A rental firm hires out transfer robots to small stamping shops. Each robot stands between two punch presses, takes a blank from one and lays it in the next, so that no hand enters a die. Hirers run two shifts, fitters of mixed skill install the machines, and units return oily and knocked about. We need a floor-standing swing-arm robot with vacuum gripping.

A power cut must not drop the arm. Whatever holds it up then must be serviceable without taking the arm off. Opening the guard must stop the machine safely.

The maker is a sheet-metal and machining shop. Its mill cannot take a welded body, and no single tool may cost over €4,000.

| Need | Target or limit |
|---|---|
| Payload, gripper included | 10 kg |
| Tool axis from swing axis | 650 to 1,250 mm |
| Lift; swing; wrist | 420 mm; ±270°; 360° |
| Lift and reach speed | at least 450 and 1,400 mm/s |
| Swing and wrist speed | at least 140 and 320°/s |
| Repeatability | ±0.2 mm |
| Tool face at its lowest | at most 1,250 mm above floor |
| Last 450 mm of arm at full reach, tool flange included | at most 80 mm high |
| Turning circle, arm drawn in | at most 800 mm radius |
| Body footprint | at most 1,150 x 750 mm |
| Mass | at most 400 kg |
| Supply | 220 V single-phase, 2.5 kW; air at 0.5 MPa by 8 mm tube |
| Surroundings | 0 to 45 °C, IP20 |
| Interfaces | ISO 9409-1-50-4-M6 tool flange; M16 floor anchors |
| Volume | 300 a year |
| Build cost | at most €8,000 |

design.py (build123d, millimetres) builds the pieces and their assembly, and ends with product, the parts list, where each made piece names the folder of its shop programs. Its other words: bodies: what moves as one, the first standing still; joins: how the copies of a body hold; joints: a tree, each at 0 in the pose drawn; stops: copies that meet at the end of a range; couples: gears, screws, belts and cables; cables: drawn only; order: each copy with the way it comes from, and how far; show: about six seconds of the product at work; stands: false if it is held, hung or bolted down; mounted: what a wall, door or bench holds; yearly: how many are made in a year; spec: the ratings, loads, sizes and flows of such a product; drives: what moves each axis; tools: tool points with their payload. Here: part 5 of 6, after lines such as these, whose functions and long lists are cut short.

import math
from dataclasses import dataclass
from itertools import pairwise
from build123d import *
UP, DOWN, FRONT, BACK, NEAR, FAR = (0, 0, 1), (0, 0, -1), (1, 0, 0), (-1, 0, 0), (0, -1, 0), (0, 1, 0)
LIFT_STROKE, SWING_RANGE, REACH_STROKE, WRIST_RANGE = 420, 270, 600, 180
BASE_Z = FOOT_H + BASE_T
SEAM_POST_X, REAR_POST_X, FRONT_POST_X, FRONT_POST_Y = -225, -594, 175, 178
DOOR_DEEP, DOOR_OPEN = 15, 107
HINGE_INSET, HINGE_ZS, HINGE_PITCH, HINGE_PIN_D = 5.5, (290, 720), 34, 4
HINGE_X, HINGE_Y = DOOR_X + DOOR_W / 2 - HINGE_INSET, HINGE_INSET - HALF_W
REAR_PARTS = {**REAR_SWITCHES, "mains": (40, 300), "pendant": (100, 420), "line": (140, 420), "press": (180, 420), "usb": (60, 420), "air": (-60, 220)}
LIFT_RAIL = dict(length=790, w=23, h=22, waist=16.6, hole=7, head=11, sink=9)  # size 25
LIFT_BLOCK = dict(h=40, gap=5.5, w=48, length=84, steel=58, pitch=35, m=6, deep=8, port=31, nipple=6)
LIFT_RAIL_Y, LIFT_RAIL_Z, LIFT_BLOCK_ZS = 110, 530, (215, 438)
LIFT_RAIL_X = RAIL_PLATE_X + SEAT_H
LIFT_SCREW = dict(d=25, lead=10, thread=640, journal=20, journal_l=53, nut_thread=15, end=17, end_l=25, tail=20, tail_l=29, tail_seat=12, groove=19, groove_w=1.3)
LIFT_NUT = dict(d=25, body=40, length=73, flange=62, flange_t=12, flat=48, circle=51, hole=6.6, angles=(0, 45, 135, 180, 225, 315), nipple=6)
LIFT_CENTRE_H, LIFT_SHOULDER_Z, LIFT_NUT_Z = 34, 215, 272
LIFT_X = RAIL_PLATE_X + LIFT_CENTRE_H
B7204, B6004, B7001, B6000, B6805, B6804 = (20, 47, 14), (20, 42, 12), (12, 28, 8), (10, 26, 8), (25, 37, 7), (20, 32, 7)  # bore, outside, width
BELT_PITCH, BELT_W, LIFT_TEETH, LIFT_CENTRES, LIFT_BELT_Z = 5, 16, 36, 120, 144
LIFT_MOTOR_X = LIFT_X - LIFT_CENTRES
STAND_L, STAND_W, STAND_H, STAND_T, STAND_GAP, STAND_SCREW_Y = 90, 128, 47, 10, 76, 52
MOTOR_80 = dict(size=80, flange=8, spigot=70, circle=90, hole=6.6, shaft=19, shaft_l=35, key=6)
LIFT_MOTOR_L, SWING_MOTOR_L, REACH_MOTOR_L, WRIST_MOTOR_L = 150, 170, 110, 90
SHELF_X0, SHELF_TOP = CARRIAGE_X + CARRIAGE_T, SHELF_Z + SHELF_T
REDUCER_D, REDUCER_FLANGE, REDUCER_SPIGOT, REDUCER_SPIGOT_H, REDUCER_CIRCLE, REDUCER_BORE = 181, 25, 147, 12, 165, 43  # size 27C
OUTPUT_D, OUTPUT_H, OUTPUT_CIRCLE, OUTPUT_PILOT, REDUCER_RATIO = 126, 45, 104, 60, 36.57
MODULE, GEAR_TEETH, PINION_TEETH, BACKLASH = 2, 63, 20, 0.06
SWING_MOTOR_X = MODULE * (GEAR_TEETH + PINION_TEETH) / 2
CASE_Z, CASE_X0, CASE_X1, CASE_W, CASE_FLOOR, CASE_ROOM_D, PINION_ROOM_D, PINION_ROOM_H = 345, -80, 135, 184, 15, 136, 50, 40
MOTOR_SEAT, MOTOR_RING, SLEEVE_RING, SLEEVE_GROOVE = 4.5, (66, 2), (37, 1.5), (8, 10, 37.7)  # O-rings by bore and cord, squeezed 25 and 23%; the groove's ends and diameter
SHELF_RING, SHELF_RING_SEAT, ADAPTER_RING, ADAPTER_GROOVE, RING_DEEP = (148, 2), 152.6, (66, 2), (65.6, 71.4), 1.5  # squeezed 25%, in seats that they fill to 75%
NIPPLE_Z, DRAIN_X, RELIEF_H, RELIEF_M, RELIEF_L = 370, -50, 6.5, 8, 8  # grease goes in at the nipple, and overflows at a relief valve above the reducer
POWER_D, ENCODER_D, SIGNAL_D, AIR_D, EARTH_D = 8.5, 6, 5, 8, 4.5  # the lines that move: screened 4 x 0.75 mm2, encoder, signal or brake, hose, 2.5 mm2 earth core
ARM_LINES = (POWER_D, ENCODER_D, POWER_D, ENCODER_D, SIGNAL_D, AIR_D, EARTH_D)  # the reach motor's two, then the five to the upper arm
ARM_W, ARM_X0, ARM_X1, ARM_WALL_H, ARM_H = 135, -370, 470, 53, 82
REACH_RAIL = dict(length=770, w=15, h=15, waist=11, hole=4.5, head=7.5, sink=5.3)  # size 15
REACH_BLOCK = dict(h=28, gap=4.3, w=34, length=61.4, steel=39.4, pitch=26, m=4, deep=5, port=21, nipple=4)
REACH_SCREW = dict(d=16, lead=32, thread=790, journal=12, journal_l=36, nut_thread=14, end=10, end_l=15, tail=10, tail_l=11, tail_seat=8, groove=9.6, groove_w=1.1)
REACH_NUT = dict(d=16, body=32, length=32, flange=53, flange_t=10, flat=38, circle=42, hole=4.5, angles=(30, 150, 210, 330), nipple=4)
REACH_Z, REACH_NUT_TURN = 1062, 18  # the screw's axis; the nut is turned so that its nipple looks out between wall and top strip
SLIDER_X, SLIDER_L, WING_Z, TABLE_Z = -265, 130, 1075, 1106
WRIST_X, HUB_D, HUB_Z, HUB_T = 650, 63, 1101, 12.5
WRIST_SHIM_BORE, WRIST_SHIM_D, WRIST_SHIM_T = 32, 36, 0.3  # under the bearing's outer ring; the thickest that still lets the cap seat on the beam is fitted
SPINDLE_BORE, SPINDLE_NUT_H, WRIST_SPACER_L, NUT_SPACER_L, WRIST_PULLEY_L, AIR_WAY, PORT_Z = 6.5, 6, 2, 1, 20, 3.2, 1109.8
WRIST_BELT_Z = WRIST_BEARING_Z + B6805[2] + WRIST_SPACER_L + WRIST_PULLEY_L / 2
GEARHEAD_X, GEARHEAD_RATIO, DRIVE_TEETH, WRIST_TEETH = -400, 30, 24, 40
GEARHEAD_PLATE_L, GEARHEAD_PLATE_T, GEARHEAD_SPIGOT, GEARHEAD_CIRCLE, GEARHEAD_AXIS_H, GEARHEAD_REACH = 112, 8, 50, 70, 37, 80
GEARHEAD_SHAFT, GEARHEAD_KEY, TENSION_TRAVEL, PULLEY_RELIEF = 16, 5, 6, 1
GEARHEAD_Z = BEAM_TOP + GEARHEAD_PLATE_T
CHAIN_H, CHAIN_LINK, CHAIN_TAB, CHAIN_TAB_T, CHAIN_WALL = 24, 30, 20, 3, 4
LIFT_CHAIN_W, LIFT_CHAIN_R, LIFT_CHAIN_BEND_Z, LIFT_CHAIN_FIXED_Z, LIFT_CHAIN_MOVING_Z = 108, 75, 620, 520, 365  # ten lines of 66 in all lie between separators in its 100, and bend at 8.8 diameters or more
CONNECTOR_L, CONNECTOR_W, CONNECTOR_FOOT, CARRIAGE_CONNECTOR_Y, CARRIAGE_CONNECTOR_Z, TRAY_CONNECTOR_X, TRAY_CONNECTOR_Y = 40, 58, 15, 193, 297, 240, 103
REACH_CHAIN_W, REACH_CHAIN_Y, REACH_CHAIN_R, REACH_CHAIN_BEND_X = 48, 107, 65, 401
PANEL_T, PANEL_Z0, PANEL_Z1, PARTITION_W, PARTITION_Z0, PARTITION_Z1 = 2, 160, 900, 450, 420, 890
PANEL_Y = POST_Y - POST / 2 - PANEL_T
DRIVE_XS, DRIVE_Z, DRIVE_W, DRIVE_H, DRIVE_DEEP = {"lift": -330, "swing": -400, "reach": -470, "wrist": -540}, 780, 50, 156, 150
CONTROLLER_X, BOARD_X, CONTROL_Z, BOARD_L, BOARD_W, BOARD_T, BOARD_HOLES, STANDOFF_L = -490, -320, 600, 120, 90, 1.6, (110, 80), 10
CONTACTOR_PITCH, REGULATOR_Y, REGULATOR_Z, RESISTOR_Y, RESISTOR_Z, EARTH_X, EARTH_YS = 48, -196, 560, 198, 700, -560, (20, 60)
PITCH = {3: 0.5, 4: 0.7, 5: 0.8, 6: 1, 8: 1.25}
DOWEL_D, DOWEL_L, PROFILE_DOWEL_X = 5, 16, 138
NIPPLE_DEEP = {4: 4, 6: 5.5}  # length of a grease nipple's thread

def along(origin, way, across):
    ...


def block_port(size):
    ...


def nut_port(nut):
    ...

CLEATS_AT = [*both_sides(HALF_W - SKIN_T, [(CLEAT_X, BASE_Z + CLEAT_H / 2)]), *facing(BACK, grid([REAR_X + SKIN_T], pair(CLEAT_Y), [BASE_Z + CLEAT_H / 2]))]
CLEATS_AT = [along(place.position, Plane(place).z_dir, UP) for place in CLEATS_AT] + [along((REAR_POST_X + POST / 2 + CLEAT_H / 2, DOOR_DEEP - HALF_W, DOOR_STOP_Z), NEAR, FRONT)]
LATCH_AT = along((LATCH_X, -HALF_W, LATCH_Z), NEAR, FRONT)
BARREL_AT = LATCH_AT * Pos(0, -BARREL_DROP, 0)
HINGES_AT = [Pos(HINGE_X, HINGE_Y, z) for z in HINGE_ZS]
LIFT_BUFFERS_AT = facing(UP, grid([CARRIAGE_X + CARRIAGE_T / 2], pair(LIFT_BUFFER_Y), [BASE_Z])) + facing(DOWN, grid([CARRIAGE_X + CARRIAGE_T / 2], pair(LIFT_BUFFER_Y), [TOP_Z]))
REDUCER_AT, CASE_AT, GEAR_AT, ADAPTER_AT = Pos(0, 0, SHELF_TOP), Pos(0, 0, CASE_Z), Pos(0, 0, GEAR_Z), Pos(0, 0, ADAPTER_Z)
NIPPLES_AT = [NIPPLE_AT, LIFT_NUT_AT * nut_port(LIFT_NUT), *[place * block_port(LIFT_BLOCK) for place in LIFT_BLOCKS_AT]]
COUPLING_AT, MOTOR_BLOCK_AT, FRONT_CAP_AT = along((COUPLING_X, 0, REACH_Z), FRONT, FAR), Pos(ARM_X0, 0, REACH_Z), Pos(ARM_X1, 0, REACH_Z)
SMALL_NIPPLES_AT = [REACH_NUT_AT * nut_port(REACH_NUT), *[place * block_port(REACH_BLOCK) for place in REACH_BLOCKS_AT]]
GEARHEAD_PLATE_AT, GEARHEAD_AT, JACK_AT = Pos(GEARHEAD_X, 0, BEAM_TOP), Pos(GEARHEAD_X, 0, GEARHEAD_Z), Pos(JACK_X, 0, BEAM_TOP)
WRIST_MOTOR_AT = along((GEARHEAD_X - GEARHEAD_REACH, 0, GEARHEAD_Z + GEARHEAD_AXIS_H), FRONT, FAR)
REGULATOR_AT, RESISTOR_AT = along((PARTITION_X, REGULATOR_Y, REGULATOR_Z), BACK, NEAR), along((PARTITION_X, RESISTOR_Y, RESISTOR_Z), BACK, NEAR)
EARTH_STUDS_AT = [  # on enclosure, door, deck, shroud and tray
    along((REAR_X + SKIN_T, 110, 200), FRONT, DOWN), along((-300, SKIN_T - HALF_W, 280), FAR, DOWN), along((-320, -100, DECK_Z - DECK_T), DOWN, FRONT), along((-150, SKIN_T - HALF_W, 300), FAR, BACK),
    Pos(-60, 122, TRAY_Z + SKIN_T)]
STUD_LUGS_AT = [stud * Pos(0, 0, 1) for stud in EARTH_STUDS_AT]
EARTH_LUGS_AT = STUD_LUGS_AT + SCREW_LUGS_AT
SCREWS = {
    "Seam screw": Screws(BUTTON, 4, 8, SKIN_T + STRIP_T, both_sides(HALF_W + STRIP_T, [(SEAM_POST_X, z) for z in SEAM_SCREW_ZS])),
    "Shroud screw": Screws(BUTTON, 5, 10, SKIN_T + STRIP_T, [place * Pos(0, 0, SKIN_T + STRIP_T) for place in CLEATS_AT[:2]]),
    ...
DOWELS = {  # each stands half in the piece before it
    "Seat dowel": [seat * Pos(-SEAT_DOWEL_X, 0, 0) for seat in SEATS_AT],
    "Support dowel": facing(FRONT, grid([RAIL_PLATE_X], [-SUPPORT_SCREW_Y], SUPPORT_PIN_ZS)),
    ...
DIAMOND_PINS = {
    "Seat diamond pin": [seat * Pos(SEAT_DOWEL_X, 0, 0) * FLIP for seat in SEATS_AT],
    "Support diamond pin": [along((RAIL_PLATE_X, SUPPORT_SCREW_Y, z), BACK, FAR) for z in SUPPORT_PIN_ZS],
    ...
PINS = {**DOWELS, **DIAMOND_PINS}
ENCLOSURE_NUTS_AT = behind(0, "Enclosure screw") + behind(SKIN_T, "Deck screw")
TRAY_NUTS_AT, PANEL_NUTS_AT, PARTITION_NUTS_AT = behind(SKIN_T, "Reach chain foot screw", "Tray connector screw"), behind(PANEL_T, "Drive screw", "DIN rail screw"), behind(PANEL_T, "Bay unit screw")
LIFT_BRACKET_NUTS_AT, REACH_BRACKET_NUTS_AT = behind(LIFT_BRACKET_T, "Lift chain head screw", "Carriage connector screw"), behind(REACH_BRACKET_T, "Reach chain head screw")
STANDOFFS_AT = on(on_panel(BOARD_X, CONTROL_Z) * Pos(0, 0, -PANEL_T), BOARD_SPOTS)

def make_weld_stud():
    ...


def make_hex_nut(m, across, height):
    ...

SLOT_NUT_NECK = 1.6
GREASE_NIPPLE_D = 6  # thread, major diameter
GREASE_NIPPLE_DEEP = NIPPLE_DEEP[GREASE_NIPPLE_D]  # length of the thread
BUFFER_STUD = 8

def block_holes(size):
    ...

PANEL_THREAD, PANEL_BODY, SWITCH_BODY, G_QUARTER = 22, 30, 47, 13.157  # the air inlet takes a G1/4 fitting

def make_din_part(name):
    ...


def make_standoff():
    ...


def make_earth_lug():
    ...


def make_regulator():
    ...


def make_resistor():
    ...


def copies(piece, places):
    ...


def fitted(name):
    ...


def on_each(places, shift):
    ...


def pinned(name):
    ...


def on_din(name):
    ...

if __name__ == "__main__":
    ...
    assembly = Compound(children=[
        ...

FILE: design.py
        *copies(make_din_part("Contactor"), [on_din("Contactor") * Pos(x, 0, 0) for x in (0, CONTACTOR_PITCH)]),  # Contactor
        on_din("Safety relay") * make_din_part("Safety relay"),  # Safety relay-1
        on_din("Power supply") * make_din_part("Power supply"),  # Power supply-1
        on_din("Mains filter") * make_din_part("Mains filter"),  # Mains filter-1
        on_din("Terminal row") * make_din_part("Terminal row"),  # Terminal row-1
        on_din("Press relay") * make_din_part("Press relay"),  # Press relay-1
        on_din("Encoder battery") * make_din_part("Encoder battery"),  # Encoder battery-1
        *copies(make_standoff(), STANDOFFS_AT),  # Standoff
        *copies(make_weld_stud(), EARTH_STUDS_AT),  # Earth stud
        *copies(make_earth_lug(), EARTH_LUGS_AT),  # Earth lug
        *copies(make_hex_nut(6, 10, 5.2), on_each(STUD_LUGS_AT, Pos(0, 0, 1))),  # Earth nut
        REGULATOR_AT * make_regulator(),  # Filter regulator-1
        RESISTOR_AT * make_resistor(),  # Braking resistor-1
        *pinned("Seat dowel"),  # Seat dowel
        *pinned("Seat diamond pin"),  # Seat diamond pin
        *pinned("Support dowel"),  # Support dowel
        *pinned("Support diamond pin"),  # Support diamond pin
        *pinned("Datum dowel"),  # Datum dowel
        *pinned("Shelf dowel"),  # Shelf dowel
        *pinned("Shelf diamond pin"),  # Shelf diamond pin
        *pinned("Adapter dowel"),  # Adapter dowel
        *pinned("Column dowel"),  # Column dowel
        *pinned("Tube diamond pin"),  # Tube diamond pin
        *pinned("Saddle dowel"),  # Saddle dowel
        *pinned("Profile dowel"),  # Profile dowel
        *pinned("Profile diamond pin"),  # Profile diamond pin
        *pinned("Slider dowel"),  # Slider dowel
        *pinned("Slider diamond pin"),  # Slider diamond pin
        *pinned("Beam dowel"),  # Beam dowel
        *pinned("Beam diamond pin"),  # Beam diamond pin
        *fitted("Seam screw"),  # Seam screw
        *fitted("Shroud screw"),  # Shroud screw
        *fitted("Enclosure foot screw"),  # Enclosure foot screw
        *fitted("Hinge screw"),  # Hinge screw
        *fitted("Enclosure screw"),  # Enclosure screw
        *fitted("Deck screw"),  # Deck screw
        *fitted("Deck lid screw"),  # Deck lid screw
        *fitted("Guard screw"),  # Guard screw
        *fitted("Wiper plate screw"),  # Wiper plate screw
        *fitted("Collar screw"),  # Collar screw
        *fitted("Fan screw"),  # Fan screw
        *fitted("Latch screw"),  # Latch screw
        *fitted("Tongue screw"),  # Tongue screw
        *fitted("Cheek screw"),  # Cheek screw
        *fitted("Lift rail screw"),  # Lift rail screw
        *fitted("Shelf screw"),  # Shelf screw
        *fitted("Rib screw"),  # Rib screw
        *fitted("Rib top screw"),  # Rib top screw
        *fitted("Carriage screw"),  # Carriage screw
        *fitted("Lift support screw"),  # Lift support screw
        *fitted("Brake screw"),  # Brake screw
        *fitted("Lift cap screw"),  # Lift cap screw
        *fitted("Lift nut screw"),  # Lift nut screw
        *fitted("Nut housing screw"),  # Nut housing screw
        *fitted("Stand screw"),  # Stand screw
        *fitted("Lift jack screw"),  # Lift jack screw
        *fitted("Lift motor screw"),  # Lift motor screw
        *fitted("Lift pulley set screw"),  # Lift pulley set screw
        *fitted("Motor pulley set screw"),  # Motor pulley set screw
        *fitted("Reducer screw"),  # Reducer screw
        *fitted("Gear screw"),  # Gear screw
        *fitted("Gear case screw"),  # Gear case screw
        *fitted("Drain plug"),  # Drain plug
        *fitted("Sleeve screw"),  # Sleeve screw
        *fitted("Swing motor screw"),  # Swing motor screw
        *fitted("Pinion set screw"),  # Pinion set screw
        *fitted("Adapter screw"),  # Adapter screw
        *fitted("Column screw"),  # Column screw
        *fitted("Tube foot screw"),  # Tube foot screw
        *fitted("Tube head screw"),  # Tube head screw
        *fitted("Saddle screw"),  # Saddle screw
        *fitted("Lift bracket screw"),  # Lift bracket screw
        *fitted("Carriage connector screw"),  # Carriage connector screw
        *fitted("Tray connector screw"),  # Tray connector screw
        *fitted("Lift chain foot screw"),  # Lift chain foot screw
        *fitted("Lift chain head screw"),  # Lift chain head screw
        *fitted("Profile screw"),  # Profile screw
        *fitted("Reach rail screw"),  # Reach rail screw
        *fitted("Slider screw"),  # Slider screw
        *fitted("Reach nut screw"),  # Reach nut screw
        *fitted("Motor block screw"),  # Motor block screw
        *fitted("Motor block upper screw"),  # Motor block upper screw
        *fitted("Reach cap screw"),  # Reach cap screw
        *fitted("Reach motor screw"),  # Reach motor screw
        *fitted("Coupling screw"),  # Coupling screw
        *fitted("Front cap screw"),  # Front cap screw
        *fitted("Front boss screw"),  # Front boss screw
        *fitted("Top strip screw"),  # Top strip screw
        *fitted("Cover screw"),  # Cover screw
        *fitted("Tray screw"),  # Tray screw
        *fitted("Reach chain foot screw"),  # Reach chain foot screw
        *fitted("Reach chain head screw"),  # Reach chain head screw
        *fitted("Slide plate screw"),  # Slide plate screw
        *fitted("Beam screw"),  # Beam screw
        *fitted("Root screw"),  # Root screw
        *fitted("Roof screw"),  # Roof screw
        *fitted("Clip screw"),  # Clip screw
        *fitted("Gearhead plate screw"),  # Gearhead plate screw
        *fitted("Gearhead screw"),  # Gearhead screw
        *fitted("Wrist motor screw"),  # Wrist motor screw
        *fitted("Input clamp screw"),  # Input clamp screw
        *fitted("Drive pulley set screw"),  # Drive pulley set screw
        *fitted("Jack block screw"),  # Jack block screw
        *fitted("Wrist jack screw"),  # Wrist jack screw
        *fitted("Wrist cap screw"),  # Wrist cap screw
        *fitted("Swivel screw"),  # Swivel screw
        *fitted("Port plug"),  # Port plug
        *fitted("End cap screw"),  # End cap screw
        *fitted("Tip screw"),  # Tip screw
        *fitted("Lid screw"),  # Lid screw
        *fitted("Ejector screw"),  # Ejector screw
        *fitted("Hood screw"),  # Hood screw
        *fitted("Hood rear screw"),  # Hood rear screw
        *fitted("Partition screw"),  # Partition screw
        *fitted("Bay unit screw"),  # Bay unit screw
        *fitted("Panel screw"),  # Panel screw
        *fitted("Drive screw"),  # Drive screw
        *fitted("DIN rail screw"),  # DIN rail screw
        *fitted("Board screw"),  # Board screw
        *fitted("Earth screw"),  # Earth screw
    ])


# ---- The pieces
STEEL, SHEET, ALLOY, BENT_ALLOY, EXTRUDED = "mild steel S235", "steel DC01", "aluminium 6061-T6", "aluminium 5052-H32", "aluminium 6063-T6"
BLACK, WHITE, CLEAR, GREY_BLUE = "black paint", "#e2e2e0 paint", "aluminium", "#9fb0b5 anodised aluminium"
MADE = {
    (STEEL, BLACK): ["Base plate", "Foot", "Foot pad", "Seam post", "Rear post", "Front post", "Rail plate", "Cheek", "Top plate", "Cleat"],
    (STEEL, "blackened steel"): ["Rail seat", "Lift bearing cap", "Reach bearing cap"],
    (ALLOY, "#e2e2e0 anodised aluminium"): ["Column", "Column head"],
    (SHEET, BLACK): ["Deck", "Deck lid"],
    (SHEET, WHITE): ["Enclosure", "Shroud front", "Shroud side", "Seam strip", "Shroud tab", "Door", "Collar front", "Collar rear", "Motor cover", "Motor cover floor", "Cover strip", "Cable tray", "Root plate", "Tip strip",
                     "Hood", "Hood front", "Hood rear", "Side plate", "Reach chain bracket"],
    (SHEET, "zinc steel"): ["Lift chain bracket"],
    ("galvanised steel DX51D", "zinc steel"): ["Panel", "Partition"],
    (ALLOY, CLEAR): ["Lift bearing block", "Lift top block", "Nut housing", "Motor stand", "Carriage plate", "Shelf", "Carriage rib", "Gear case", "Output adapter", "Column foot", "Motor block", "Front cap", "Slider",
                     "Hose clip", "Gearhead plate", "Jack block", "Wrist housing"],
    (ALLOY, GREY_BLUE): ["Saddle", "Slide plate", "Root block", "Wrist cap", "End cap"],
    (ALLOY, "black anodised aluminium"): ["Wiper plate"],
    (BENT_ALLOY, CLEAR): ["Top strip"],
    (EXTRUDED, "#a9afbf anodised aluminium"): ["Arm profile"],
    (EXTRUDED, CLEAR): ["Beam", "Beam lid"],
    ("steel C45", "blackened steel"): ["Lift spacer", "Reach spacer", "Wrist spacer", "Wrist nut spacer"],
    ("steel C45", "nickel"): ["Spindle"],
    ("case-hardening steel 16MnCr5", "grey steel"): ["Swing gear", "Swing pinion"],
    (ALLOY, "dark grey anodised aluminium"): ["Cable sleeve", "Swivel"],
    ("FR4", "green"): ["IO board"],
}
COUNT = {
    **{name: len(screws.seats) for name, screws in SCREWS.items()}, **{name: len(places) for name, places in PINS.items()},
    **dict.fromkeys(["Seam post", "Rear post", "Front post", "Rail seat", "Cheek", "Shroud side", "Seam strip", "Shroud tab", "Carriage rib", "Cover strip", "Root plate", "Tip strip", "Lift rail", "Reach rail",
                     "Reach bracket nut", "Hinge frame leaf", "Hinge door leaf", "Hinge pin", "DIN rail", "Contactor", "Lift chain end", "Reach chain end", "Connector", "Cable sleeve", "Shelf O-ring", "Brake release button"], 2),
    **{f"{joint} bearing {ring} ring": 2 for joint in ("Lift", "Reach") for ring in ("inner", "outer")},
    **dict.fromkeys(["Foot", "Foot pad", "Lift rail block", "Reach rail block", "Lift buffer", "Reach buffer", "Slot nut", "Fan nut", "Stand washer", "Gearhead washer"], 4),
    "Panel clinch nut": len(PANEL_NUTS_AT), "Partition nut": len(PARTITION_NUTS_AT), "Tray nut": len(TRAY_NUTS_AT), "Lift bracket nut": len(LIFT_BRACKET_NUTS_AT), "Grease nipple": len(NIPPLES_AT), "Small grease nipple": len(SMALL_NIPPLES_AT),
    "Signal socket": 3, "Earth lug": len(EARTH_LUGS_AT), "Earth stud": len(EARTH_STUDS_AT), "Earth nut": len(EARTH_STUDS_AT), "Standoff": len(STANDOFFS_AT), "Cleat": len(CLEATS_AT), "Enclosure nut": len(ENCLOSURE_NUTS_AT), "Panel nut": len(REAR_PARTS),
}


def every(*names):
    """All copies of these pieces; a name that has its number stands for itself."""
    return [copy for name in names for copy in ([name] if name[-1].isdigit() else [f"{name}-{k + 1}" for k in range(COUNT.get(name, 1))])]


def threaded(d, z0, z1, male=False, pitch=None, spot=Pos()):
    ends = [[round(v, 3) for v in (spot * Pos(0, 0, z)).position] for z in (z0, z1)]
    return {"male": male, "d": d, "pitch": pitch or PITCH[d], "from": ends[0], "to": ends[1]}


def takes(at, name, count=None, depth=None):
    """The tapped holes of a bought part that these screws go into."""
    screws = SCREWS[name]
    depth = depth or math.ceil(screws.length - screws.grip + 2 * PITCH[screws.m])
    return [threaded(screws.m, -screws.grip, -screws.grip - depth, spot=at.inverse() * seat) for seat in screws.seats[:count]]


def bought(what, material, finish, grams, threads=(), **more):
    return {"bought": what, "material": material, "finish": finish, "grams": grams, **({"threads": list(threads)} if threads else {}), **more}


def servo(joint, what, grams):
    what = f"AC servo motor {what}, 220 V, 3000 rpm, with 17-bit multi-turn absolute encoder"
    return {f"{joint} motor stator": bought(what, "aluminium", "black paint", round(0.75 * grams)), f"{joint} motor rotor": bought(what, "steel", "ground steel", round(0.25 * grams))}


def grease_port(size, spot):
    return threaded(size["nipple"], 0, -NIPPLE_DEEP[size["nipple"]] - 2, spot=spot)


def guide(joint, what, size, rail_grams, block_grams):
    holes = [*[threaded(size["m"], 0, -size["deep"], spot=spot) for spot in block_holes(size)], grease_port(size, block_port(size))]
    return {f"{joint} rail": bought(what, "bearing steel", "ground steel", rail_grams), f"{joint} rail block": bought(what, "bearing steel", "ground steel", block_grams, holes)}


def ball_screw(joint, s, n, rating, screw_grams, nut_grams):
    what = f"ball screw and nut {s['d']} x {s['lead']}, thread {s['thread']} long, ground, C5, {rating} kN"
    threads = [threaded(s["d"], 0, s["thread"], True, s["lead"]), threaded(s["journal"], -s["journal_l"], s["nut_thread"] - s["journal_l"], True, 1)]
    return {f"{joint} ball screw": bought(what, "bearing steel", "bright steel", screw_grams, threads),
            f"{joint} ball nut": bought(what, "bearing steel", "grey steel", nut_grams, [threaded(s["d"], -n["flange_t"], n["length"], pitch=s["lead"]), grease_port(n, nut_port(n))])}


def bearing(name, what, grams):
    return {f"{name} {ring} ring": bought(what, "bearing steel", "ground steel", round(share * grams)) for ring, share in (("inner", 0.3), ("outer", 0.7))}


def pulley(teeth, shaft, grams, material="aluminium 6061", set_screw=True):
    threads = [threaded(5, shaft / 2, shaft / 2 + 6.5, spot=along((0, 0, 14), NEAR, FRONT))] if set_screw else ()
    return bought(f"timing pulley AT5, {teeth} teeth, {BELT_W} mm belt, two flanges, bore {shaft}, keyway", material, material.split()[0], grams, threads)


def in_panel(what, finish, grams, material="plastic"):
    return bought(what, material, finish, grams, [threaded(PANEL_THREAD, 0, -12, True, 1.5)])


REDUCER = f"hollow cycloidal reducer 27C, {REDUCER_RATIO}:1, 265 N m, with sealed main bearings for 980 N m of tilt"
GEARHEAD = f"right-angle planetary gearbox, 60 frame, {GEARHEAD_RATIO}:1, 30 N m, with a {GEARHEAD_SHAFT} mm output shaft in heavy-duty bearings for 1530 N radial"
LIFT_BRAKE = "spring-applied brake 4 N m, 24 V 20 W, bore 14, with flange and varistor"
LATCH = "flush cabinet latch 45 x 100, quarter turn"
BOUGHT = {
    **servo("Lift", "1 kW, 3.18 N m, 80 frame", 3300), **servo("Swing", "750 W, 2.39 N m, 80 frame, with shaft seal and 24 V spring brake 2.5 N m", 3500),
    **servo("Reach", "400 W, 1.27 N m, 60 frame", 1300), **servo("Wrist", "200 W, 0.64 N m, 60 frame", 900),
    **guide("Lift", f"profile rail and carriage 25, standard, {LIFT_RAIL['length']} long, 26.5 kN", LIFT_BLOCK, 2540, 510), **guide("Reach", f"profile rail and carriage 15, standard, {REACH_RAIL['length']} long, 11.4 kN", REACH_BLOCK, 1120, 180),
    **ball_screw("Lift", LIFT_SCREW, LIFT_NUT, 29, 2500, 572), **ball_screw("Reach", REACH_SCREW, REACH_NUT, 5, 1200, 240),
    **bearing("Lift bearing", "angular contact ball bearing 7204, 20 x 47 x 14, sealed, for paired mounting", 110), **bearing("Lift top bearing", "BEARING 6004", 69),
    **bearing("Reach bearing", "angular contact ball bearing 7001, 12 x 28 x 8, sealed, for paired mounting", 22), **bearing("Reach front bearing", "BEARING 6000", 19),
    **bearing("Wrist bearing", "BEARING 6805", 22), **bearing("Wrist top bearing", "BEARING 6804", 18),
    "Wrist shim": bought(f"shim ring {WRIST_SHIM_BORE} x {WRIST_SHIM_D} x {WRIST_SHIM_T}, steel, chosen at assembly in steps of 0.05", "steel", "bright steel", 0.5),
    "Lift brake body": bought(LIFT_BRAKE, "steel", "black paint", 1080), "Lift brake rotor": bought(LIFT_BRAKE, "steel", "grey steel", 80),
    "Brake circlip": bought("retaining circlip for a 14 mm shaft, DIN 471", "spring steel", "black steel", 0.6), "Brake key": bought("parallel key DIN 6885 A 5 x 5 x 16", "steel", "bright steel", 3),
    "Lift circlip": bought("retaining circlip for a 20 mm shaft, DIN 471", "spring steel", "black steel", 1.3),

    "Reach circlip": bought("retaining circlip for a 10 mm shaft, DIN 471", "spring steel", "black steel", 0.3),
    "Lift lock nut": bought("bearing lock nut M20 x 1", "steel", "black steel", 32, [threaded(20, 0, 11, pitch=1)]),
    "Reach lock nut": bought("bearing lock nut M12 x 1", "steel", "black steel", 10, [threaded(12, 0, 8, pitch=1)]),
    "Wrist lock nut": bought("bearing lock nut KM4, DIN 981, M20 x 1, 32 x 6", "steel", "black steel", 19, [threaded(20, 0, SPINDLE_NUT_H, pitch=1)]),
    "Lift key": bought("parallel key DIN 6885 A 5 x 5 x 20", "steel", "bright steel", 4), "Wrist key": bought("parallel key DIN 6885 B 6 x 6 x 18", "steel", "bright steel", 5),
    "Lift screw pulley": pulley(LIFT_TEETH, LIFT_SCREW["end"], 140), "Lift motor pulley": pulley(LIFT_TEETH, MOTOR_80["shaft"], 138),
    "Drive pulley": pulley(DRIVE_TEETH, GEARHEAD_SHAFT, 55), "Wrist pulley": pulley(WRIST_TEETH, B6804[0], 400, "steel", set_screw=False),
    "Lift belt": bought("timing belt AT5, heavy-duty, steel cord, 16 wide, endless, 420 long, 84 teeth", "rubber", "black rubber", 23, flexible=True),
    "Wrist belt": bought("timing belt AT5, heavy-duty, steel cord, 16 wide, endless, 2260 long, 452 teeth", "rubber", "black rubber", 125, flexible=True),
    "Jack nut": {"bought": "ISO4032 M8"}, "Enclosure nut": {"bought": "CLINCH M5"}, "Stand washer": bought("heavy washer DIN 7349, 8.4 x 21 x 4", "steel", "zinc steel", 9), "Gearhead washer": {"bought": "ISO7089 M5"},
    **{name: {"bought": "CLINCH M4"} for name in ("Tray nut", "Panel clinch nut", "Partition nut", "Lift bracket nut", "Reach bracket nut")},
    "Motor O-ring": {"bought": "ORING {}x{}".format(*MOTOR_RING)}, "Sleeve O-ring": {"bought": "ORING {}x{}".format(*SLEEVE_RING)},
    "Shelf O-ring": {"bought": "ORING {}x{}".format(*SHELF_RING)}, "Adapter O-ring": {"bought": "ORING {}x{}".format(*ADAPTER_RING)},
    "Relief valve": bought("screw-in grease relief valve M8 x 8, hexagon socket, opens at 0.2 bar", "steel", "zinc steel", 2, [threaded(RELIEF_M, 0, -RELIEF_L, True)]),
    "Grease nipple": bought("grease nipple M6, DIN 71412 A, straight", "zinc steel", "zinc steel", 3.1, [threaded(GREASE_NIPPLE_D, -GREASE_NIPPLE_DEEP, 0, True)]),
    "Small grease nipple": bought("grease nipple M4, ball type, straight", "zinc steel", "zinc steel", 1.2, [threaded(4, -NIPPLE_DEEP[4], 0, True)]),
    "Slot nut": bought("slot nut M4", "steel", "zinc steel", 2, [threaded(4, SLOT_NUT_NECK, -3.2)]),
    "Lift buffer": bought("urethane buffer 30 x 30, 85 Shore A, 25 J in 9 mm, on an M8 x 8 stud", "rubber", "black rubber", 42, [threaded(8, 0, -BUFFER_STUD, True)]),
    "Reach buffer": bought("elastomer profile damper 22 x 19, 21 J in 9 mm, on an M6 x 8 stud", "rubber", "black rubber", 10, [threaded(6, 0, -BUFFER_STUD, True)]),
    "Lift chain end": bought("end bracket of a drag chain 18 x 100, R75, with separators and strain-relief comb", "PA6", "black plastic", 34), "Reach chain end": bought("pivoting end bracket of a drag chain 18 x 40", "PA6", "black plastic", 16),
    "Connector": bought("modular connector pair, keyed and latched: 2 x 4 poles 250 V 10 A, 3 x 6 shielded signal poles, earth, 8 mm air coupling", "plastic", "grey plastic", 85),
    "Reducer case": bought(REDUCER, "steel", "blackened steel", 3100), "Reducer output": bought(REDUCER, "steel", "ground steel", 4600, takes(REDUCER_AT, "Adapter screw")),
    "Reducer input": bought(REDUCER, "steel", "ground steel", 800, takes(REDUCER_AT, "Gear screw")),
    "Swing lip seal": bought("rotary shaft seal 40 x 52 x 7, type A, nbr", "rubber", "black rubber", 11), "Wrist lip seal": bought("rotary shaft seal 28 x 35 x 4, nbr", "rubber", "black rubber", 3),
    "Swivel seal": bought("rotary shaft seal 6 x 10 x 3, nbr", "rubber", "black rubber", 0.3),
    "Column wiper": bought("rod wiper 160 x 172 x 8.5, nbr, split so that it is changed in place", "rubber", "black rubber", 26), "Grommet": bought("slit rubber grommet for a 28 mm hole", "rubber", "black rubber", 3),
    "Notch plate": bought("slit cable plate of three bonded nbr sheets, 1.5, 1.2 and 1.5 thick, cut to drawing", "rubber", "black rubber", 10),
    "Reach coupling": bought("clamping disc coupling 30 x 40, bores 10 and 14", "aluminium", "aluminium", 55, takes(COUPLING_AT, "Coupling screw", depth=6)),
    "Gearhead case": bought(GEARHEAD, "aluminium", "grey steel", 1500, takes(GEARHEAD_AT, "Gearhead screw") + takes(GEARHEAD_AT, "Wrist motor screw")),
    "Gearhead output": bought(GEARHEAD, "steel", "ground steel", 400), "Gearhead input": bought(GEARHEAD, "steel", "ground steel", 170, takes(WRIST_MOTOR_AT, "Input clamp screw", depth=6)),
    "Hose fitting": bought("barb fitting M5 for 6 x 4 mm tube, bore 3", "brass", "nickel", 2, [threaded(5, 0, -4, True)]),
    "Vacuum ejector": bought("vacuum ejector with 24 V supply valve, 24 V blow-off valve on the cups' side of its check valve, and vacuum switch", "aluminium", "grey plastic", 190),
    "Hinge frame leaf": bought("concealed cabinet hinge, screw-on frame leaf", "mild steel", "zinc steel", 58, takes(HINGES_AT[0], "Hinge screw", 2, 6)),
    "Hinge door leaf": bought("concealed cabinet hinge, weld-on door leaf", "mild steel", WHITE, 22), "Hinge pin": bought("headed hinge pin 4 x 24", "steel", "zinc steel", 3),
    "Latch housing": bought(LATCH, "zinc", "black paint", 190, takes(LATCH_AT, "Latch screw")), "Latch barrel": bought(LATCH, "zinc", "black paint", 45, takes(BARREL_AT, "Tongue screw", depth=10)),
    "Latch tongue": bought("latch tongue 70, square 8", "steel", "zinc steel", 34), "Latch bracket": bought("latch clamp bracket", "steel", "zinc steel", 60),
    "Fan grille": bought("louvred fan grille 150 with filter mat", "ABS", "light grey plastic", 80), "Fan": bought("fan 120 x 25, 24 V 4 W, ribbed corners", "PBT", "black plastic", 160), "Fan nut": {"bought": "ISO4032 M4"},
    "Main switch": in_panel("rotary main switch, 2 poles, 230 V 20 A", "red plastic", 90), "Stop button": in_panel("emergency stop button, 22 mm, 2 NC", "red plastic", 60),
    "Mode switch": in_panel("key switch AUTO - TEACH, 22 mm, 4 changeover contacts, break before make, key free in both positions", "black plastic", 110),
    "Brake release button": in_panel("hold-to-run push button with guard ring, 22 mm, 2 changeover contacts, 24 V 2 A", "yellow plastic", 55),
    "Mains socket": in_panel("circular mains inlet, 3 poles, 250 V 20 A, keyed", "black plastic", 35), "Signal socket": in_panel("circular connector socket, 19 poles, each with a keying of its own", "nickel", 35, "zinc"),
    "USB socket": in_panel("USB panel socket, 22 mm", "black plastic", 20), "Air inlet": bought("bulkhead fitting G1/4 to 8 mm tube", "brass", "nickel", 70, [threaded(G_QUARTER, 0, 10, pitch=1.337), threaded(PANEL_THREAD, 0, -12, True, 1.5)]),
    "Air fitting": bought("push-in fitting G1/4 for 8 mm tube, with sealing ring", "brass", "nickel", 25, [threaded(G_QUARTER, -8, 0, True, 1.337)]),
    "Panel nut": bought("lock nut M22 x 1.5", "brass", "nickel", 10, [threaded(PANEL_THREAD, 0, 5, pitch=1.5)]),
    **{f"{joint} servo drive": bought(f"servo drive 220 V {watts} W, {amps} A peak, with safe torque off, quick-stop input, dynamic brake and 24 V control supply", "aluminium", "dark grey plastic", 1100) for joint, watts, amps in (("Lift", 1000, 20), ("Swing", 750, 15), ("Reach", 400, 9), ("Wrist", 200, 5))},
    "Controller": bought("four-axis point-to-point motion controller 24 V 10 W, with CAN and USB", "steel", "dark grey paint", 600),
    "DIN rail": bought("DIN rail 35 x 7.5, 310 long", "steel", "zinc steel", 105),
    "Breaker": bought("circuit breaker, 2 poles, 230 V C16, DIN clip", "plastic", "white plastic", 220), "Contactor": bought("contactor 18 A, 24 V coil, with 2 NO auxiliary contacts and an NC mirror contact, DIN clip", "plastic", "grey plastic", 480),
    "Safety relay": bought("two-channel safety relay 24 V, with feedback loop, monitored reset, and instant and 0.5 s delayed contacts, DIN clip", "plastic", "yellow plastic", 190), "Power supply": bought("power supply 230 V to 24 V 120 W, DIN clip", "aluminium", "aluminium", 600),
    "Mains filter": bought("mains filter 250 V 16 A, DIN clip", "steel", "zinc steel", 380), "Terminal row": bought("row of 16 terminal blocks 2.5 mm2, DIN clip", "plastic", "grey plastic", 160),
    "Press relay": bought("relay with forcibly guided contacts, 24 V coil, in its socket, DIN clip", "plastic", "blue plastic", 70),
    "Encoder battery": bought("encoder back-up battery 3.6 V 2.4 Ah, primary, fused, in its case, DIN clip", "plastic", "grey plastic", 80),
    "Standoff": {"bought": f"STANDOFF M3x{PANEL_T + STANDOFF_L}"},
    "Guard switch": bought("inductive guard switch M18 on its plate, 24 V, two channels, 8 mm range", "brass", "nickel", 95),
    "Earth lug": bought("ring terminal M6, 2.5 mm2", "copper", "tin", 2), "Earth stud": bought("flanged weld stud M6 x 12", "mild steel", "copper", 4, [threaded(6, 1, 12, True)]), "Earth nut": {"bought": "ISO4032 M6"},
    "Cable clamp": bought("slit strain-relief insert 66 for seven lines, nbr", "rubber", "black rubber", 50), "Sleeve clamp": bought("slit strain-relief insert 34 for seven lines, nbr", "rubber", "black rubber", 12),
    "Filter regulator": bought("air filter regulator G1/4 with gauge and pressure switch", "aluminium", "grey plastic", 320),
    "Braking resistor": bought("braking resistor 50 ohm 100 W, aluminium clad", "aluminium", "aluminium", 240),
    **{name: {"bought": f"ISO2338 {DOWEL_D}x{DOWEL_L}"} for name in DOWELS},
    **{name: bought(f"diamond locating pin {DOWEL_D} x {DOWEL_L}", "steel", "ground steel", 2) for name in DIAMOND_PINS},
    **{name: {"bought": f"{screws.standard} M{screws.m}x{screws.length}"} for name, screws in SCREWS.items()},
}

# ---- What moves as one
BODIES = {
    "frame": ["Base plate"],
    "door": ["Door", "Hinge door leaf", "Latch housing", "Latch bracket", "Latch screw", "Earth stud-2", "Earth lug-2", "Earth nut-2"],
    "latch": ["Latch barrel", "Latch tongue", "Tongue screw"],
    "lift motor": ["Lift motor rotor", "Lift motor pulley", "Motor pulley set screw"],
    "lift screw": ["Lift ball screw", "Lift bearing inner ring", "Lift top bearing inner ring", "Lift circlip", "Lift spacer", "Lift lock nut", "Lift key", "Lift screw pulley", "Lift pulley set screw",
                   "Lift brake rotor", "Brake key", "Brake circlip"],
    "carriage": ["Carriage plate", "Shelf", "Carriage rib", "Lift rail block", "Carriage screw", "Nut housing", "Nut housing screw", "Lift ball nut", "Lift nut screw", "Reducer case", "Reducer screw", "Gear case", "Gear case screw",
                 "Cable sleeve", "Sleeve screw", "Swing motor stator", "Swing motor screw", "Lift chain bracket", "Lift bracket screw", "Lift chain end-2", "Lift chain head screw", "Lift bracket nut",
                 "Motor O-ring", "Sleeve O-ring", "Shelf O-ring", "Grease nipple", "Drain plug", "Datum dowel", "Shelf dowel", "Shelf diamond pin", "Shelf screw", "Rib screw", "Rib top screw", "Sleeve clamp",
                 "Connector-1", "Carriage connector screw", "Earth lug-8", "Earth screw-3"],
    "swing motor": ["Swing motor rotor", "Swing pinion", "Pinion set screw"],
    "swing input": ["Reducer input", "Swing gear", "Gear screw"],
    "arm": ["Reducer output", "Output adapter", "Adapter screw", "Adapter dowel", "Adapter O-ring", "Relief valve", "Swing lip seal", "Column foot", "Column", "Column head", "Cable clamp", "Column screw", "Column dowel", "Saddle", "Saddle screw", "Saddle dowel", "Arm profile",
            "Profile screw", "Profile dowel", "Profile diamond pin", "Reach rail", "Reach rail screw", "Motor block", "Motor block screw", "Motor block upper screw", "Reach bearing outer ring", "Reach bearing cap", "Reach cap screw", "Reach motor stator",
            "Reach motor screw", "Front cap", "Front cap screw", "Reach front bearing outer ring", "Reach buffer", "Top strip", "Top strip screw", "Motor cover", "Motor cover floor", "Cover strip", "Cover screw", "Grommet", "Cable tray",
            "Tray screw", "Slot nut", "Tray nut", "Reach chain end-1", "Reach chain foot screw", "Tube foot screw", "Tube head screw", "Tube diamond pin", "Front boss screw", "Connector-2", "Tray connector screw",
            "Earth stud-5", "Earth lug-5", "Earth nut-5"],
    "reach screw": ["Reach ball screw", "Reach bearing inner ring", "Reach front bearing inner ring", "Reach circlip", "Reach spacer", "Reach lock nut", "Reach coupling", "Coupling screw", "Reach motor rotor"],
    "slide": ["Slider", "Reach rail block", "Slider screw", "Reach ball nut", "Reach nut screw", "Slide plate", "Slide plate screw", "Beam", "Beam screw", "Root block", "Root plate", "Root screw", "Hose clip", "Clip screw",
              "Gearhead plate", "Gearhead plate screw", "Gearhead case", "Gearhead screw", "Wrist motor stator", "Wrist motor screw", "Jack block", "Jack block screw", "Wrist jack screw", "Wrist belt", "Wrist housing",
              "Wrist bearing outer ring", "Wrist shim", "Wrist cap", "Wrist cap screw", "Wrist lip seal", "Wrist top bearing outer ring", "End cap", "End cap screw", "Beam lid", "Lid screw", "Vacuum ejector", "Ejector screw", "Hood", "Hood front", "Hood rear",
              "Hood screw", "Hood rear screw", "Side plate", "Reach chain bracket", "Reach chain end-2", "Reach chain head screw", "Reach bracket nut", "Notch plate", "Gearhead washer",
              "Small grease nipple", "Slider dowel", "Slider diamond pin", "Beam dowel", "Beam diamond pin", "Roof screw", "Swivel", "Swivel screw", "Hose fitting", "Tip strip", "Tip screw", "Earth lug-9", "Earth screw-4"],
    "wrist motor": ["Wrist motor rotor", "Gearhead input", "Input clamp screw"],
    "wrist drive": ["Gearhead output", "Drive pulley", "Drive pulley set screw"],
    "hub": ["Spindle", "Wrist pulley", "Wrist key", "Wrist bearing inner ring", "Wrist spacer", "Wrist top bearing inner ring", "Wrist nut spacer", "Wrist lock nut", "Swivel seal", "Port plug"],
}


def joined(how, piece, *others):
    return [[copy, other, how] for other in every(*others) for copy in every(piece)]


JOINS = [
    # MAG fillet welds
    *joined("weld", "Base plate", "Foot pad", "Seam post", "Rear post", "Front post", "Cheek", *every("Cleat")[:4]), *[[foot, pad, "weld"] for foot, pad in zip(every("Foot"), every("Foot pad"))],
    *joined("weld", "Top plate", "Seam post", "Rear post", "Front post", "Cheek"), ["Cleat-5", "Rear post-2", "weld"],
    # TIG seams, ground flush
    *joined("weld", "Shroud front", "Shroud side"), *joined("weld", "Hood", "Hood front", "Hood rear"), *joined("weld", "Motor cover", "Motor cover floor"), *joined("weld", "Door", "Hinge door leaf"),
    # capacitor-discharge studs
    *[[sheet, stud, "weld"] for sheet, stud in zip(every("Enclosure", "Door", "Deck", "Shroud side-1", "Cable tray"), every("Earth stud"))],
    # self-clinching nuts and standoffs
    *joined("press", "Enclosure", "Enclosure nut"), *joined("press", "Cable tray", "Tray nut"), *joined("press", "Panel", "Panel clinch nut", "Standoff"), *joined("press", "Partition", "Partition nut"),
    *joined("press", "Lift chain bracket", "Lift bracket nut"), *joined("press", "Reach chain bracket", "Reach bracket nut"),
    # pins, seals and bearing rings
    *[[pin, leaf, "press"] for pin, leaf in zip(every("Hinge pin"), every("Hinge frame leaf"))],
    *joined("press", "Rail plate", "Support dowel", "Support diamond pin", "Seat dowel", "Seat diamond pin"), *joined("press", "Carriage plate", "Datum dowel", "Shelf dowel", "Shelf diamond pin"), *joined("press", "Column", "Tube diamond pin"),
    *joined("press", "Slider", "Slider dowel", "Slider diamond pin"), *joined("press", "Slide plate", "Beam dowel", "Beam diamond pin"), *joined("press", "Cable sleeve-2", "Sleeve clamp"), *joined("press", "Spindle", "Swivel seal"),
    *joined("press", "Output adapter", "Adapter dowel", "Column dowel", "Swing lip seal"), *joined("press", "Column head", "Saddle dowel", "Cable clamp"), *joined("press", "Saddle", "Profile dowel", "Profile diamond pin"),
    *joined("press", "Lift ball screw", "Lift top bearing inner ring", "Lift key", "Brake key"), *joined("press", "Reach ball screw", "Reach front bearing inner ring"), *joined("press", "Wrist cap", "Wrist lip seal"),
    *joined("snap", "Lift ball screw", "Lift circlip", "Brake circlip"), *joined("snap", "Reach ball screw", "Reach circlip"),
    *joined("snap", "Motor cover", "Grommet"), *joined("snap", "Hood", "Notch plate"),  # rubber, pushed over the sheet's edge, which it grips
    *joined("clamp", "Reach coupling", "Reach ball screw", "Reach motor rotor"), *joined("clamp", "Gearhead input", "Wrist motor rotor"),
    *joined("clamp", "DIN rail-1", "Breaker", "Contactor", "Safety relay", "Power supply"), *joined("clamp", "DIN rail-2", "Mains filter", "Terminal row", "Press relay", "Encoder battery"),
]


def joint(name, kind, on_body, at, axis, moves=None, **more):
    return {"name": name, "type": kind, "on": on_body, "moves": moves or name, "at": list(at), "axis": list(axis), **more}


JOINTS = [  # the four ranges are the controller's limits; buffers stand beyond those of lift and reach, and swing and wrist have no stop
    joint("lift", "slide", "frame", (LIFT_RAIL_X, 0, sum(LIFT_BLOCK_ZS) / 2), UP, "carriage", range=[0, LIFT_STROKE]),
    joint("swing", "hinge", "carriage", (0, 0, SHELF_TOP + REDUCER_FLANGE / 2), UP, "arm", range=[-SWING_RANGE, SWING_RANGE]),
    joint("reach", "slide", "arm", (SLIDER_X, 0, REACH_Z), FRONT, "slide", range=[0, REACH_STROKE]),
    joint("wrist", "hinge", "slide", (WRIST_X, 0, WRIST_BELT_Z), UP, "hub", range=[-WRIST_RANGE, WRIST_RANGE]),
    joint("lift screw", "hinge", "frame", (LIFT_X, 0, LIFT_SHOULDER_Z - B7204[2]), UP),
    joint("lift motor", "hinge", "frame", (LIFT_MOTOR_X, 0, BASE_Z + STAND_H + LIFT_MOTOR_L / 2), UP),
    joint("swing input", "hinge", "carriage", (0, 0, SHELF_TOP), UP),
    joint("swing motor", "hinge", "carriage", (SWING_MOTOR_X, 0, CASE_Z - SWING_MOTOR_L / 2), UP),
    joint("reach screw", "hinge", "arm", (ARM_X0 + B7001[2], 0, REACH_Z), FRONT),
    joint("wrist drive", "hinge", "slide", (GEARHEAD_X, 0, GEARHEAD_Z + GEARHEAD_AXIS_H), UP),
    joint("wrist motor", "hinge", "slide", (GEARHEAD_X - GEARHEAD_REACH, 0, GEARHEAD_Z + GEARHEAD_AXIS_H), FRONT),
    joint("door", "hinge", "frame", (HINGE_X, HINGE_Y, HINGE_ZS[0]), UP, range=[0, DOOR_OPEN], after={"latch": 90}, holds_by=["Latch tongue-1", "Rear post-2"]),
    joint("latch", "hinge", "door", BARREL_AT.position, NEAR, holds_by=["Latch barrel-1", "Latch housing-1"]),  # the stops and spring of its quarter turn are inside the unit
]
COUPLES = [
    {"follows": "lift screw", "drive": "lift", "ratio": -360 / LIFT_SCREW["lead"], "between": ["Lift ball screw-1", "Lift ball nut-1"], "unit": True},
    {"follows": "lift motor", "drive": "lift screw", "between": ["Lift motor pulley-1", "Lift screw pulley-1"], "belt": "Lift belt-1"},
    {"follows": "swing input", "drive": "swing", "ratio": REDUCER_RATIO, "between": ["Reducer input-1", "Reducer output-1"], "unit": True},
    {"follows": "swing motor", "drive": "swing input", "ratio": -GEAR_TEETH / PINION_TEETH, "between": ["Swing pinion-1", "Swing gear-1"]},
    {"follows": "reach screw", "drive": "reach", "ratio": -360 / REACH_SCREW["lead"], "between": ["Reach ball screw-1", "Reach ball nut-1"], "unit": True},
    {"follows": "wrist drive", "drive": "wrist", "between": ["Drive pulley-1", "Wrist pulley-1"], "belt": "Wrist belt-1"},
    {"follows": "wrist motor", "drive": "wrist drive", "ratio": GEARHEAD_RATIO, "between": ["Gearhead input-1", "Gearhead output-1"], "unit": True},
]


# ---- Order of assembly
def put(names, way=UP, travel=60, **more):
    names = [names] if isinstance(names, str) else names
    return {"put": [copy for name in names for copy in ([name] if name.startswith("@") else every(name))], **(more or {"from": list(way), "travel": travel})}


def each(name, way=UP, travel=60):
    return [put(copy, way, travel) for copy in every(name)]


def from_seats(name, seats, travel):
    """One step for each side that these copies come from."""
    ways = [tuple(round(v, 4) + 0.0 for v in Plane(seat).z_dir) for seat in seats]
    return [put([copy for copy, its in zip(every(name), ways) if its == way], way, travel) for way in dict.fromkeys(ways)]


def screw_in(*names):
    return [step for name in names for step in from_seats(name, SCREWS[name].seats, SCREWS[name].length + SCREWS[name].sink + 2)]


def rings(name, number, way, travel):
    return put([f"{name} inner ring-{number}", f"{name} outer ring-{number}"], way, travel)


def group(name, steps, way=UP, travel=60, **more):
    return [{"group": name, "steps": steps}, put("@" + name, way, travel, **more)]


def motor(joint):
    return [f"{joint} motor stator", f"{joint} motor rotor"]


def earthed(number, way):
    return [put(f"Earth {part}-{number}", way, 20) for part in ("stud", "lug", "nut")]


ORDER = [
    *group("weldment", [put("Base plate"), put("Foot pad", DOWN), put("Foot", DOWN), put("Cheek", FRONT), put(["Seam post", "Rear post", "Front post"]), put(every("Cleat")[:4]), put("Cleat-5", FRONT), put("Top plate")]),
    *group("mast", [
        put("Rail plate"), put(["Seat dowel", "Seat diamond pin", "Support dowel", "Support diamond pin"], FRONT, 20), put("Rail seat", FRONT, 20), put("Lift rail", FRONT, 30), *screw_in("Lift rail screw"),
        put(["Lift rail block-1", "Lift rail block-3"], DOWN, 135), put(["Lift rail block-2", "Lift rail block-4"], UP, 540), put(["Grease nipple-3", "Grease nipple-5"], DOWN, 10), put(["Grease nipple-4", "Grease nipple-6"], UP, 10),
        *group("lift screw", [
            put("Lift bearing block"), rings("Lift bearing", 2, UP, 40), rings("Lift bearing", 1, UP, 30), put("Lift bearing cap"), *screw_in("Lift cap screw"),
            *group("lift nut", [put(["Lift ball screw", "Lift ball nut"]), put("Nut housing", UP, 655), *screw_in("Lift nut screw"), put("Grease nipple-2", FRONT, 10)], UP, 100),
            put("Lift spacer", DOWN), put("Lift lock nut", DOWN), put("Lift key", FRONT, 10), put("Lift screw pulley", DOWN, 40), *screw_in("Lift pulley set screw"),
            rings("Lift top bearing", 1, UP, 70), put("Lift circlip", UP, 55), put("Lift top block", UP, 80), put("Brake key", FRONT, 10)], FRONT, 60),
        *screw_in("Lift support screw")], path=[[-200, 0, 0], [0, -480, 0]]),
    *screw_in("Cheek screw"), put("Motor stand"), put("Stand washer", UP, 5), *screw_in("Stand screw"),
    *group("lift motor", [put(motor("Lift")), put("Lift motor pulley", DOWN, 40), *screw_in("Motor pulley set screw")]), put("Lift motor screw", UP, 220), put("Lift belt", in_place="threaded"),  # slack, under both pulleys
    *group("jack", [put("Lift jack screw"), put("Jack nut", BACK, 70)], FRONT, 70), *from_seats("Lift buffer", LIFT_BUFFERS_AT, 20),
    *group("carriage", [
        put("Carriage plate"), put("Datum dowel", BACK, 20), put(["Shelf dowel", "Shelf diamond pin"], FRONT, 20), put("Shelf", FRONT, 20), *screw_in("Shelf screw"), put("Carriage rib", DOWN), *screw_in("Rib screw", "Rib top screw"),
        put("Earth lug-8", FAR, 10), put("Earth screw-3", FAR, 20)], FRONT, 460),
    *screw_in("Carriage screw", "Nut housing screw"),  # the nut's own screws get their torque last, after a full stroke has centred it
    put("Shelf O-ring-2", UP, 10), *group("reducer", [put(["Reducer case", "Reducer output", "Reducer input"]), put("Swing gear", DOWN, 20), *screw_in("Gear screw")]), *screw_in("Reducer screw"),
    *group("gear case", [
        put("Gear case"), *group("sleeve", [put("Cable sleeve-1"), put("Sleeve O-ring", UP, 135)], DOWN, 150), *screw_in("Drain plug"), put("Grease nipple-1", FRONT, 10), put("Motor O-ring", DOWN, 10), put("Shelf O-ring-1", UP, 100)],
        path=[[0, 0, -145], [450, 0, 0]]), put("Gear case screw", DOWN, 160),
    *group("lower sleeve", [put("Cable sleeve-2"), put("Sleeve clamp", DOWN, 20)], path=[[0, 0, -10], [400, 0, 0]]), put("Sleeve screw", path=[[0, 0, -155], [400, 0, 0]]),
    *group("swing motor", [put(motor("Swing")), put("Swing pinion", UP, 40), *screw_in("Pinion set screw")], path=[[0, 0, -45], [300, 0, 0]]), put("Swing motor screw", path=[[0, 0, -190], [300, 0, 0]]),
    *group("adapter", [put("Output adapter"), put("Adapter dowel", DOWN, 20), put("Column dowel", UP, 20), put("Swing lip seal", UP, 20), put("Adapter O-ring", DOWN, 10), put("Relief valve", NEAR, 12)], UP, 40), *screw_in("Adapter screw"),
    *group("column", [
        put("Column"), put("Tube diamond pin-1", DOWN, 20), put("Tube diamond pin-2", UP, 20), put("Column foot", DOWN, 20), *screw_in("Tube foot screw"), put("Column head", UP, 30), *screw_in("Tube head screw"),
        put("Cable clamp", UP, 30), put("Saddle dowel", UP, 20)], UP, 480), *screw_in("Column screw"),
    *group("lift bracket", [put("Lift chain bracket"), put("Lift bracket nut", BACK, 5), put("Connector-1", FRONT, 10), *screw_in("Carriage connector screw")], FAR, 160),
    put("Lift bracket screw", FAR, 160), put("Lift chain end", FAR, 140), *screw_in("Lift chain foot screw", "Lift chain head screw"),
    *group("partition", [put("Partition"), put("Partition nut", FRONT, 5)], BACK, 40), *screw_in("Partition screw"), put(["Filter regulator", "Braking resistor"], BACK, 30), *screw_in("Bay unit screw"),
    put(["Earth lug-6", "Earth lug-7"]), put(["Earth screw-1", "Earth screw-2"], UP, 20),
    *group("panel", [
        put("Panel"), put(["Panel clinch nut", "Standoff"], FAR, 15), put([*[f"{joint} servo drive" for joint in ("Lift", "Swing", "Reach", "Wrist")], "Controller"], NEAR), *screw_in("Drive screw"), put("DIN rail", NEAR), *screw_in("DIN rail screw"),
        *[put(name, FRONT, 320) for name in ("Breaker", "Contactor-1", "Contactor-2", "Safety relay", "Power supply", "Mains filter", "Terminal row", "Press relay", "Encoder battery")],
        put("IO board", NEAR, 20), *screw_in("Board screw")], path=[[0, -10, 0], [-480, 0, 0]]), put("Panel screw", path=[[0, -170, 0], [-480, 0, 0]]),
    put("Guard switch", FAR, 40), *screw_in("Guard screw"),
    *group("enclosure", [
        put("Enclosure"), *earthed(1, FRONT), *from_seats("Enclosure nut", ENCLOSURE_NUTS_AT, 5), put("Fan", FRONT, 20), put("Fan grille", BACK, 20), *screw_in("Fan screw"), put("Fan nut", FRONT, 8),
        put(["Main switch", "Stop button", "Mode switch", "Brake release button", "Mains socket", "Signal socket", "USB socket", "Air inlet"], BACK, 55), put("Panel nut", FRONT, 50), put("Air fitting", BACK, 20)], UP, 880),
    *screw_in("Enclosure screw", "Enclosure foot screw"), put("Hinge frame leaf", BACK, 30), *screw_in("Hinge screw"),
    *group("door", [put("Door"), put("Hinge door leaf", FAR, 20), *earthed(2, FAR), put(["Latch housing", "Latch barrel"], NEAR, 40), put("Latch bracket", FAR, 30), *screw_in("Latch screw")], NEAR, 45),
    put("Hinge pin", path=[[0, 0, 30], [-60, 80, 0], [0, 0, 660]]), *[put(name, path=[[0, 20, 0], [100, 80, 0], [0, 0, 490]]) for name in ("Latch tongue", "Tongue screw")],
    *group("deck", [put("Deck"), *earthed(3, DOWN)], UP, 100), *screw_in("Deck screw"),
    put("Wiper plate", UP, 70), *screw_in("Wiper plate screw"), put("Column wiper", UP, 70), put("Collar front", UP, 70), put("Collar rear", UP, 70), *screw_in("Collar screw"),
    put(["Lift brake body", "Lift brake rotor"], UP, 90), put("Brake circlip", UP, 60), *screw_in("Brake screw"), put("Deck lid", UP, 30), *screw_in("Deck lid screw"),  # until now the carriage has stood on its buffers
    put("Saddle", UP, 20), *screw_in("Saddle screw"), put(["Profile dowel", "Profile diamond pin"], UP, 20), put("Arm profile", UP, 20), *screw_in("Profile screw"), put("Slot nut", FRONT, 830),
    put("Reach rail"), *screw_in("Reach rail screw"), put(["Reach rail block-2", "Reach rail block-4"], BACK, 180), put(["Reach rail block-1", "Reach rail block-3"], BACK, 110),
    put(["Small grease nipple-2", "Small grease nipple-4"], BACK, 10), put(["Small grease nipple-3", "Small grease nipple-5"], FRONT, 10),
    *group("reach screw", [
        put("Motor block"), rings("Reach bearing", 2, FRONT, 30), rings("Reach bearing", 1, FRONT, 20), put("Reach bearing cap", FRONT, 20), *screw_in("Reach cap screw"), put(["Reach buffer-1", "Reach buffer-2"], FRONT, 20),
        *group("slider", [
            put(["Reach ball screw", "Reach ball nut"]), put("Small grease nipple-1", Plane(SMALL_NIPPLES_AT[0]).z_dir, 10), put("Slider", BACK, 220), *screw_in("Reach nut screw"),
            put(["Slider dowel", "Slider diamond pin"], UP, 20)], FRONT, 80),
        put("Reach spacer", BACK, 80), put("Reach lock nut", BACK, 80), *group("coupling", [put("Reach coupling"), *screw_in("Coupling screw")], BACK, 60), rings("Reach front bearing", 1, FRONT, 20), put("Reach circlip", FRONT, 10)], UP, 90),
    *screw_in("Motor block screw", "Motor block upper screw", "Slider screw"), put(motor("Reach"), BACK, 40), *screw_in("Reach motor screw"),
    *group("front cap", [put("Front cap"), put(["Reach buffer-3", "Reach buffer-4"], BACK, 20)], FRONT, 80), *screw_in("Front cap screw", "Front boss screw"), put("Top strip", UP, 30), *screw_in("Top strip screw"),
    *group("motor cover", [put("Motor cover"), put("Motor cover floor", DOWN, 90), put("Grommet", FAR, 10)], BACK, 200), put("Cover strip-1", NEAR, 10), put("Cover strip-2", FAR, 10), *screw_in("Cover screw"),
    *group("tray", [put("Cable tray"), put("Tray nut", DOWN, 5), *earthed(5, UP), put("Connector-2", UP, 40), *screw_in("Tray connector screw")], FAR, 20), *screw_in("Tray screw"),
    *group("upper arm", [
        put("Beam"), put("Root block", BACK, 370), put("Root plate-1", NEAR, 10), put("Root plate-2", FAR, 10), *screw_in("Root screw", "Roof screw"),
        *group("wrist", [
            put("Wrist housing"), rings("Wrist bearing", 1, DOWN, 20), put("Wrist spacer", UP, 40), *group("wrist pulley", [put("Wrist pulley"), put("Wrist key", UP, 25)], BACK, 80)], path=[[0, 0, 3.2], [90, 0, 0]]),
        put("Wrist belt", in_place="threaded"),  # it is endless: it lies round the pulley as that enters the fork, and is drawn upright through the empty beam ahead of it
        *group("wrist cap", [put("Wrist cap"), put("Wrist lip seal", DOWN, 10), put("Wrist shim", UP, 10)], DOWN, 20), *screw_in("Wrist cap screw"),
        *group("spindle", [put("Spindle"), put("Swivel seal", UP, 10), *screw_in("Port plug")], DOWN, 70), rings("Wrist top bearing", 1, UP, 20), put("Wrist nut spacer", UP, 20), put("Wrist lock nut", UP, 20),
        *group("swivel", [put("Swivel"), put("Hose fitting", BACK, 10)], UP, 20), *screw_in("Swivel screw"),
        put("End cap", FRONT, 20), *screw_in("End cap screw"), put("Tip strip-1", NEAR, 10), put("Tip strip-2", FAR, 10), *screw_in("Tip screw"),
        *group("wrist drive", [
            put(["Gearhead case", "Gearhead output", "Gearhead input"]), put("Gearhead plate", DOWN), *screw_in("Gearhead screw"), put("Drive pulley", DOWN, 40), *screw_in("Drive pulley set screw"),
            put(motor("Wrist"), BACK, 40), *screw_in("Wrist motor screw"), put("Input clamp screw", UP, 40)], UP, 50),
        put("Gearhead washer", UP, 5), *screw_in("Gearhead plate screw"), put("Jack block", UP, 20), *screw_in("Jack block screw", "Wrist jack screw"),
        *group("slide plate", [put("Slide plate"), put(["Beam dowel", "Beam diamond pin"], UP, 20), put("Earth lug-9", UP, 10), put("Earth screw-4", UP, 20)], DOWN, 20), *screw_in("Beam screw"),
        put("Vacuum ejector", UP, 20), *screw_in("Ejector screw"), put("Hose clip", UP, 35), *screw_in("Clip screw"), put("Beam lid", UP, 20), *screw_in("Lid screw")], UP, 30),
    *screw_in("Slide plate screw"), *group("hood", [put("Hood"), put("Hood front", FRONT, 10), put("Hood rear", BACK, 10), put("Notch plate", FAR, 10)], UP, 140),
    put("Side plate", NEAR, 10), *group("reach bracket", [put("Reach chain bracket"), put("Reach bracket nut", DOWN, 5)], FAR, 20), *screw_in("Hood screw", "Hood rear screw"),
    put("Reach chain end", UP, 40), *screw_in("Reach chain foot screw", "Reach chain head screw"),
    *group("shroud", [put("Shroud front"), put("Shroud side", BACK, 20), *earthed(4, FAR)], FRONT, 600), put(["Seam strip-1", "Shroud tab-1"], NEAR, 10), put(["Seam strip-2", "Shroud tab-2"], FAR, 10), *screw_in("Seam screw", "Shroud screw"),
]


# ---- Cables and hoses
def cable(d, finish, *legs):
    """Straight runs through the corners of each leg (body, corner, ...); a bend has a radius of 3.2 diameters, or the corner's fourth figure."""
    corners = [(body, Vector(point[:3]), point[3] if len(point) > 3 else 3.2 * d) for body, *points in legs for point in points]
    ways = [(after[1] - before[1]).normalized() for before, after in zip(corners, corners[1:])]
    through = []
    for (body, corner, radius), before, after in zip(corners, [ways[0], *ways], [*ways, ways[-1]]):
        reach = radius * (after - before).length / (after + before).length
        for point, way in [(corner - before * reach, before), (corner + after * reach, after)] if reach > 2 else [(corner, (before + after).normalized())]:
            if not through or (point - Vector(through[-1][1])).length > 1:
                through.append([body, [round(v, 1) for v in point], [round(v, 3) for v in way]])
    return {"d": d, "finish": finish, "through": through}


def side_by_side(middle, width, sizes):
    """The places of lines in one row, each with the same room to spare."""
    spare = (width - sum(sizes)) / len(sizes)
    return [middle - width / 2 + sum(sizes[:k]) + d / 2 + spare * (k + 0.5) for k, d in enumerate(sizes)]


POWER, ENCODER, SIGNAL, AIR, VACUUM = (POWER_D, "orange rubber"), (ENCODER_D, "green rubber"), (SIGNAL_D, "grey rubber"), (AIR_D, "blue plastic"), (6, "blue plastic")
LIFT_POWER, SWING_BRAKE, ARM_EARTH = (10, "orange rubber"), (SIGNAL_D, "black rubber"), (EARTH_D, "yellow rubber")
MAINS, LEAD, EARTH = (7, "black rubber"), (3.5, "dark blue rubber"), (3.5, "yellow rubber")
SWING_LINES = (POWER_D, ENCODER_D, SIGNAL_D)  # motor, encoder and brake; they lie in the lift chain beside the arm's
LIFT_CHAIN_Y_LANES = side_by_side(FRONT_POST_Y, LIFT_CHAIN_W - 2 * CHAIN_WALL, (*SWING_LINES, *ARM_LINES))
PORT_Y_LANES = side_by_side(CARRIAGE_CONNECTOR_Y, CONNECTOR_W, ARM_LINES)
TRAY_Y_LANES = [97, 106, *side_by_side(REACH_CHAIN_Y, REACH_CHAIN_W - 2 * CHAIN_WALL, ARM_LINES[2:])]
HOOD_Y_LANES = side_by_side(57.5, 33, ARM_LINES[2:6])
UNDER_SLEEVE_ZS, FAN_OUT_Z, WALL_Y = (172, 162, 172, 162, 172, 162, 154), 850, 245
PLUG_Y, PLUG_Z, DUCT_Y, BOARD_Y = PANEL_Y - DRIVE_DEEP - 4, DRIVE_Z - 70, 205, PANEL_Y - STANDOFF_L - BOARD_T - 5
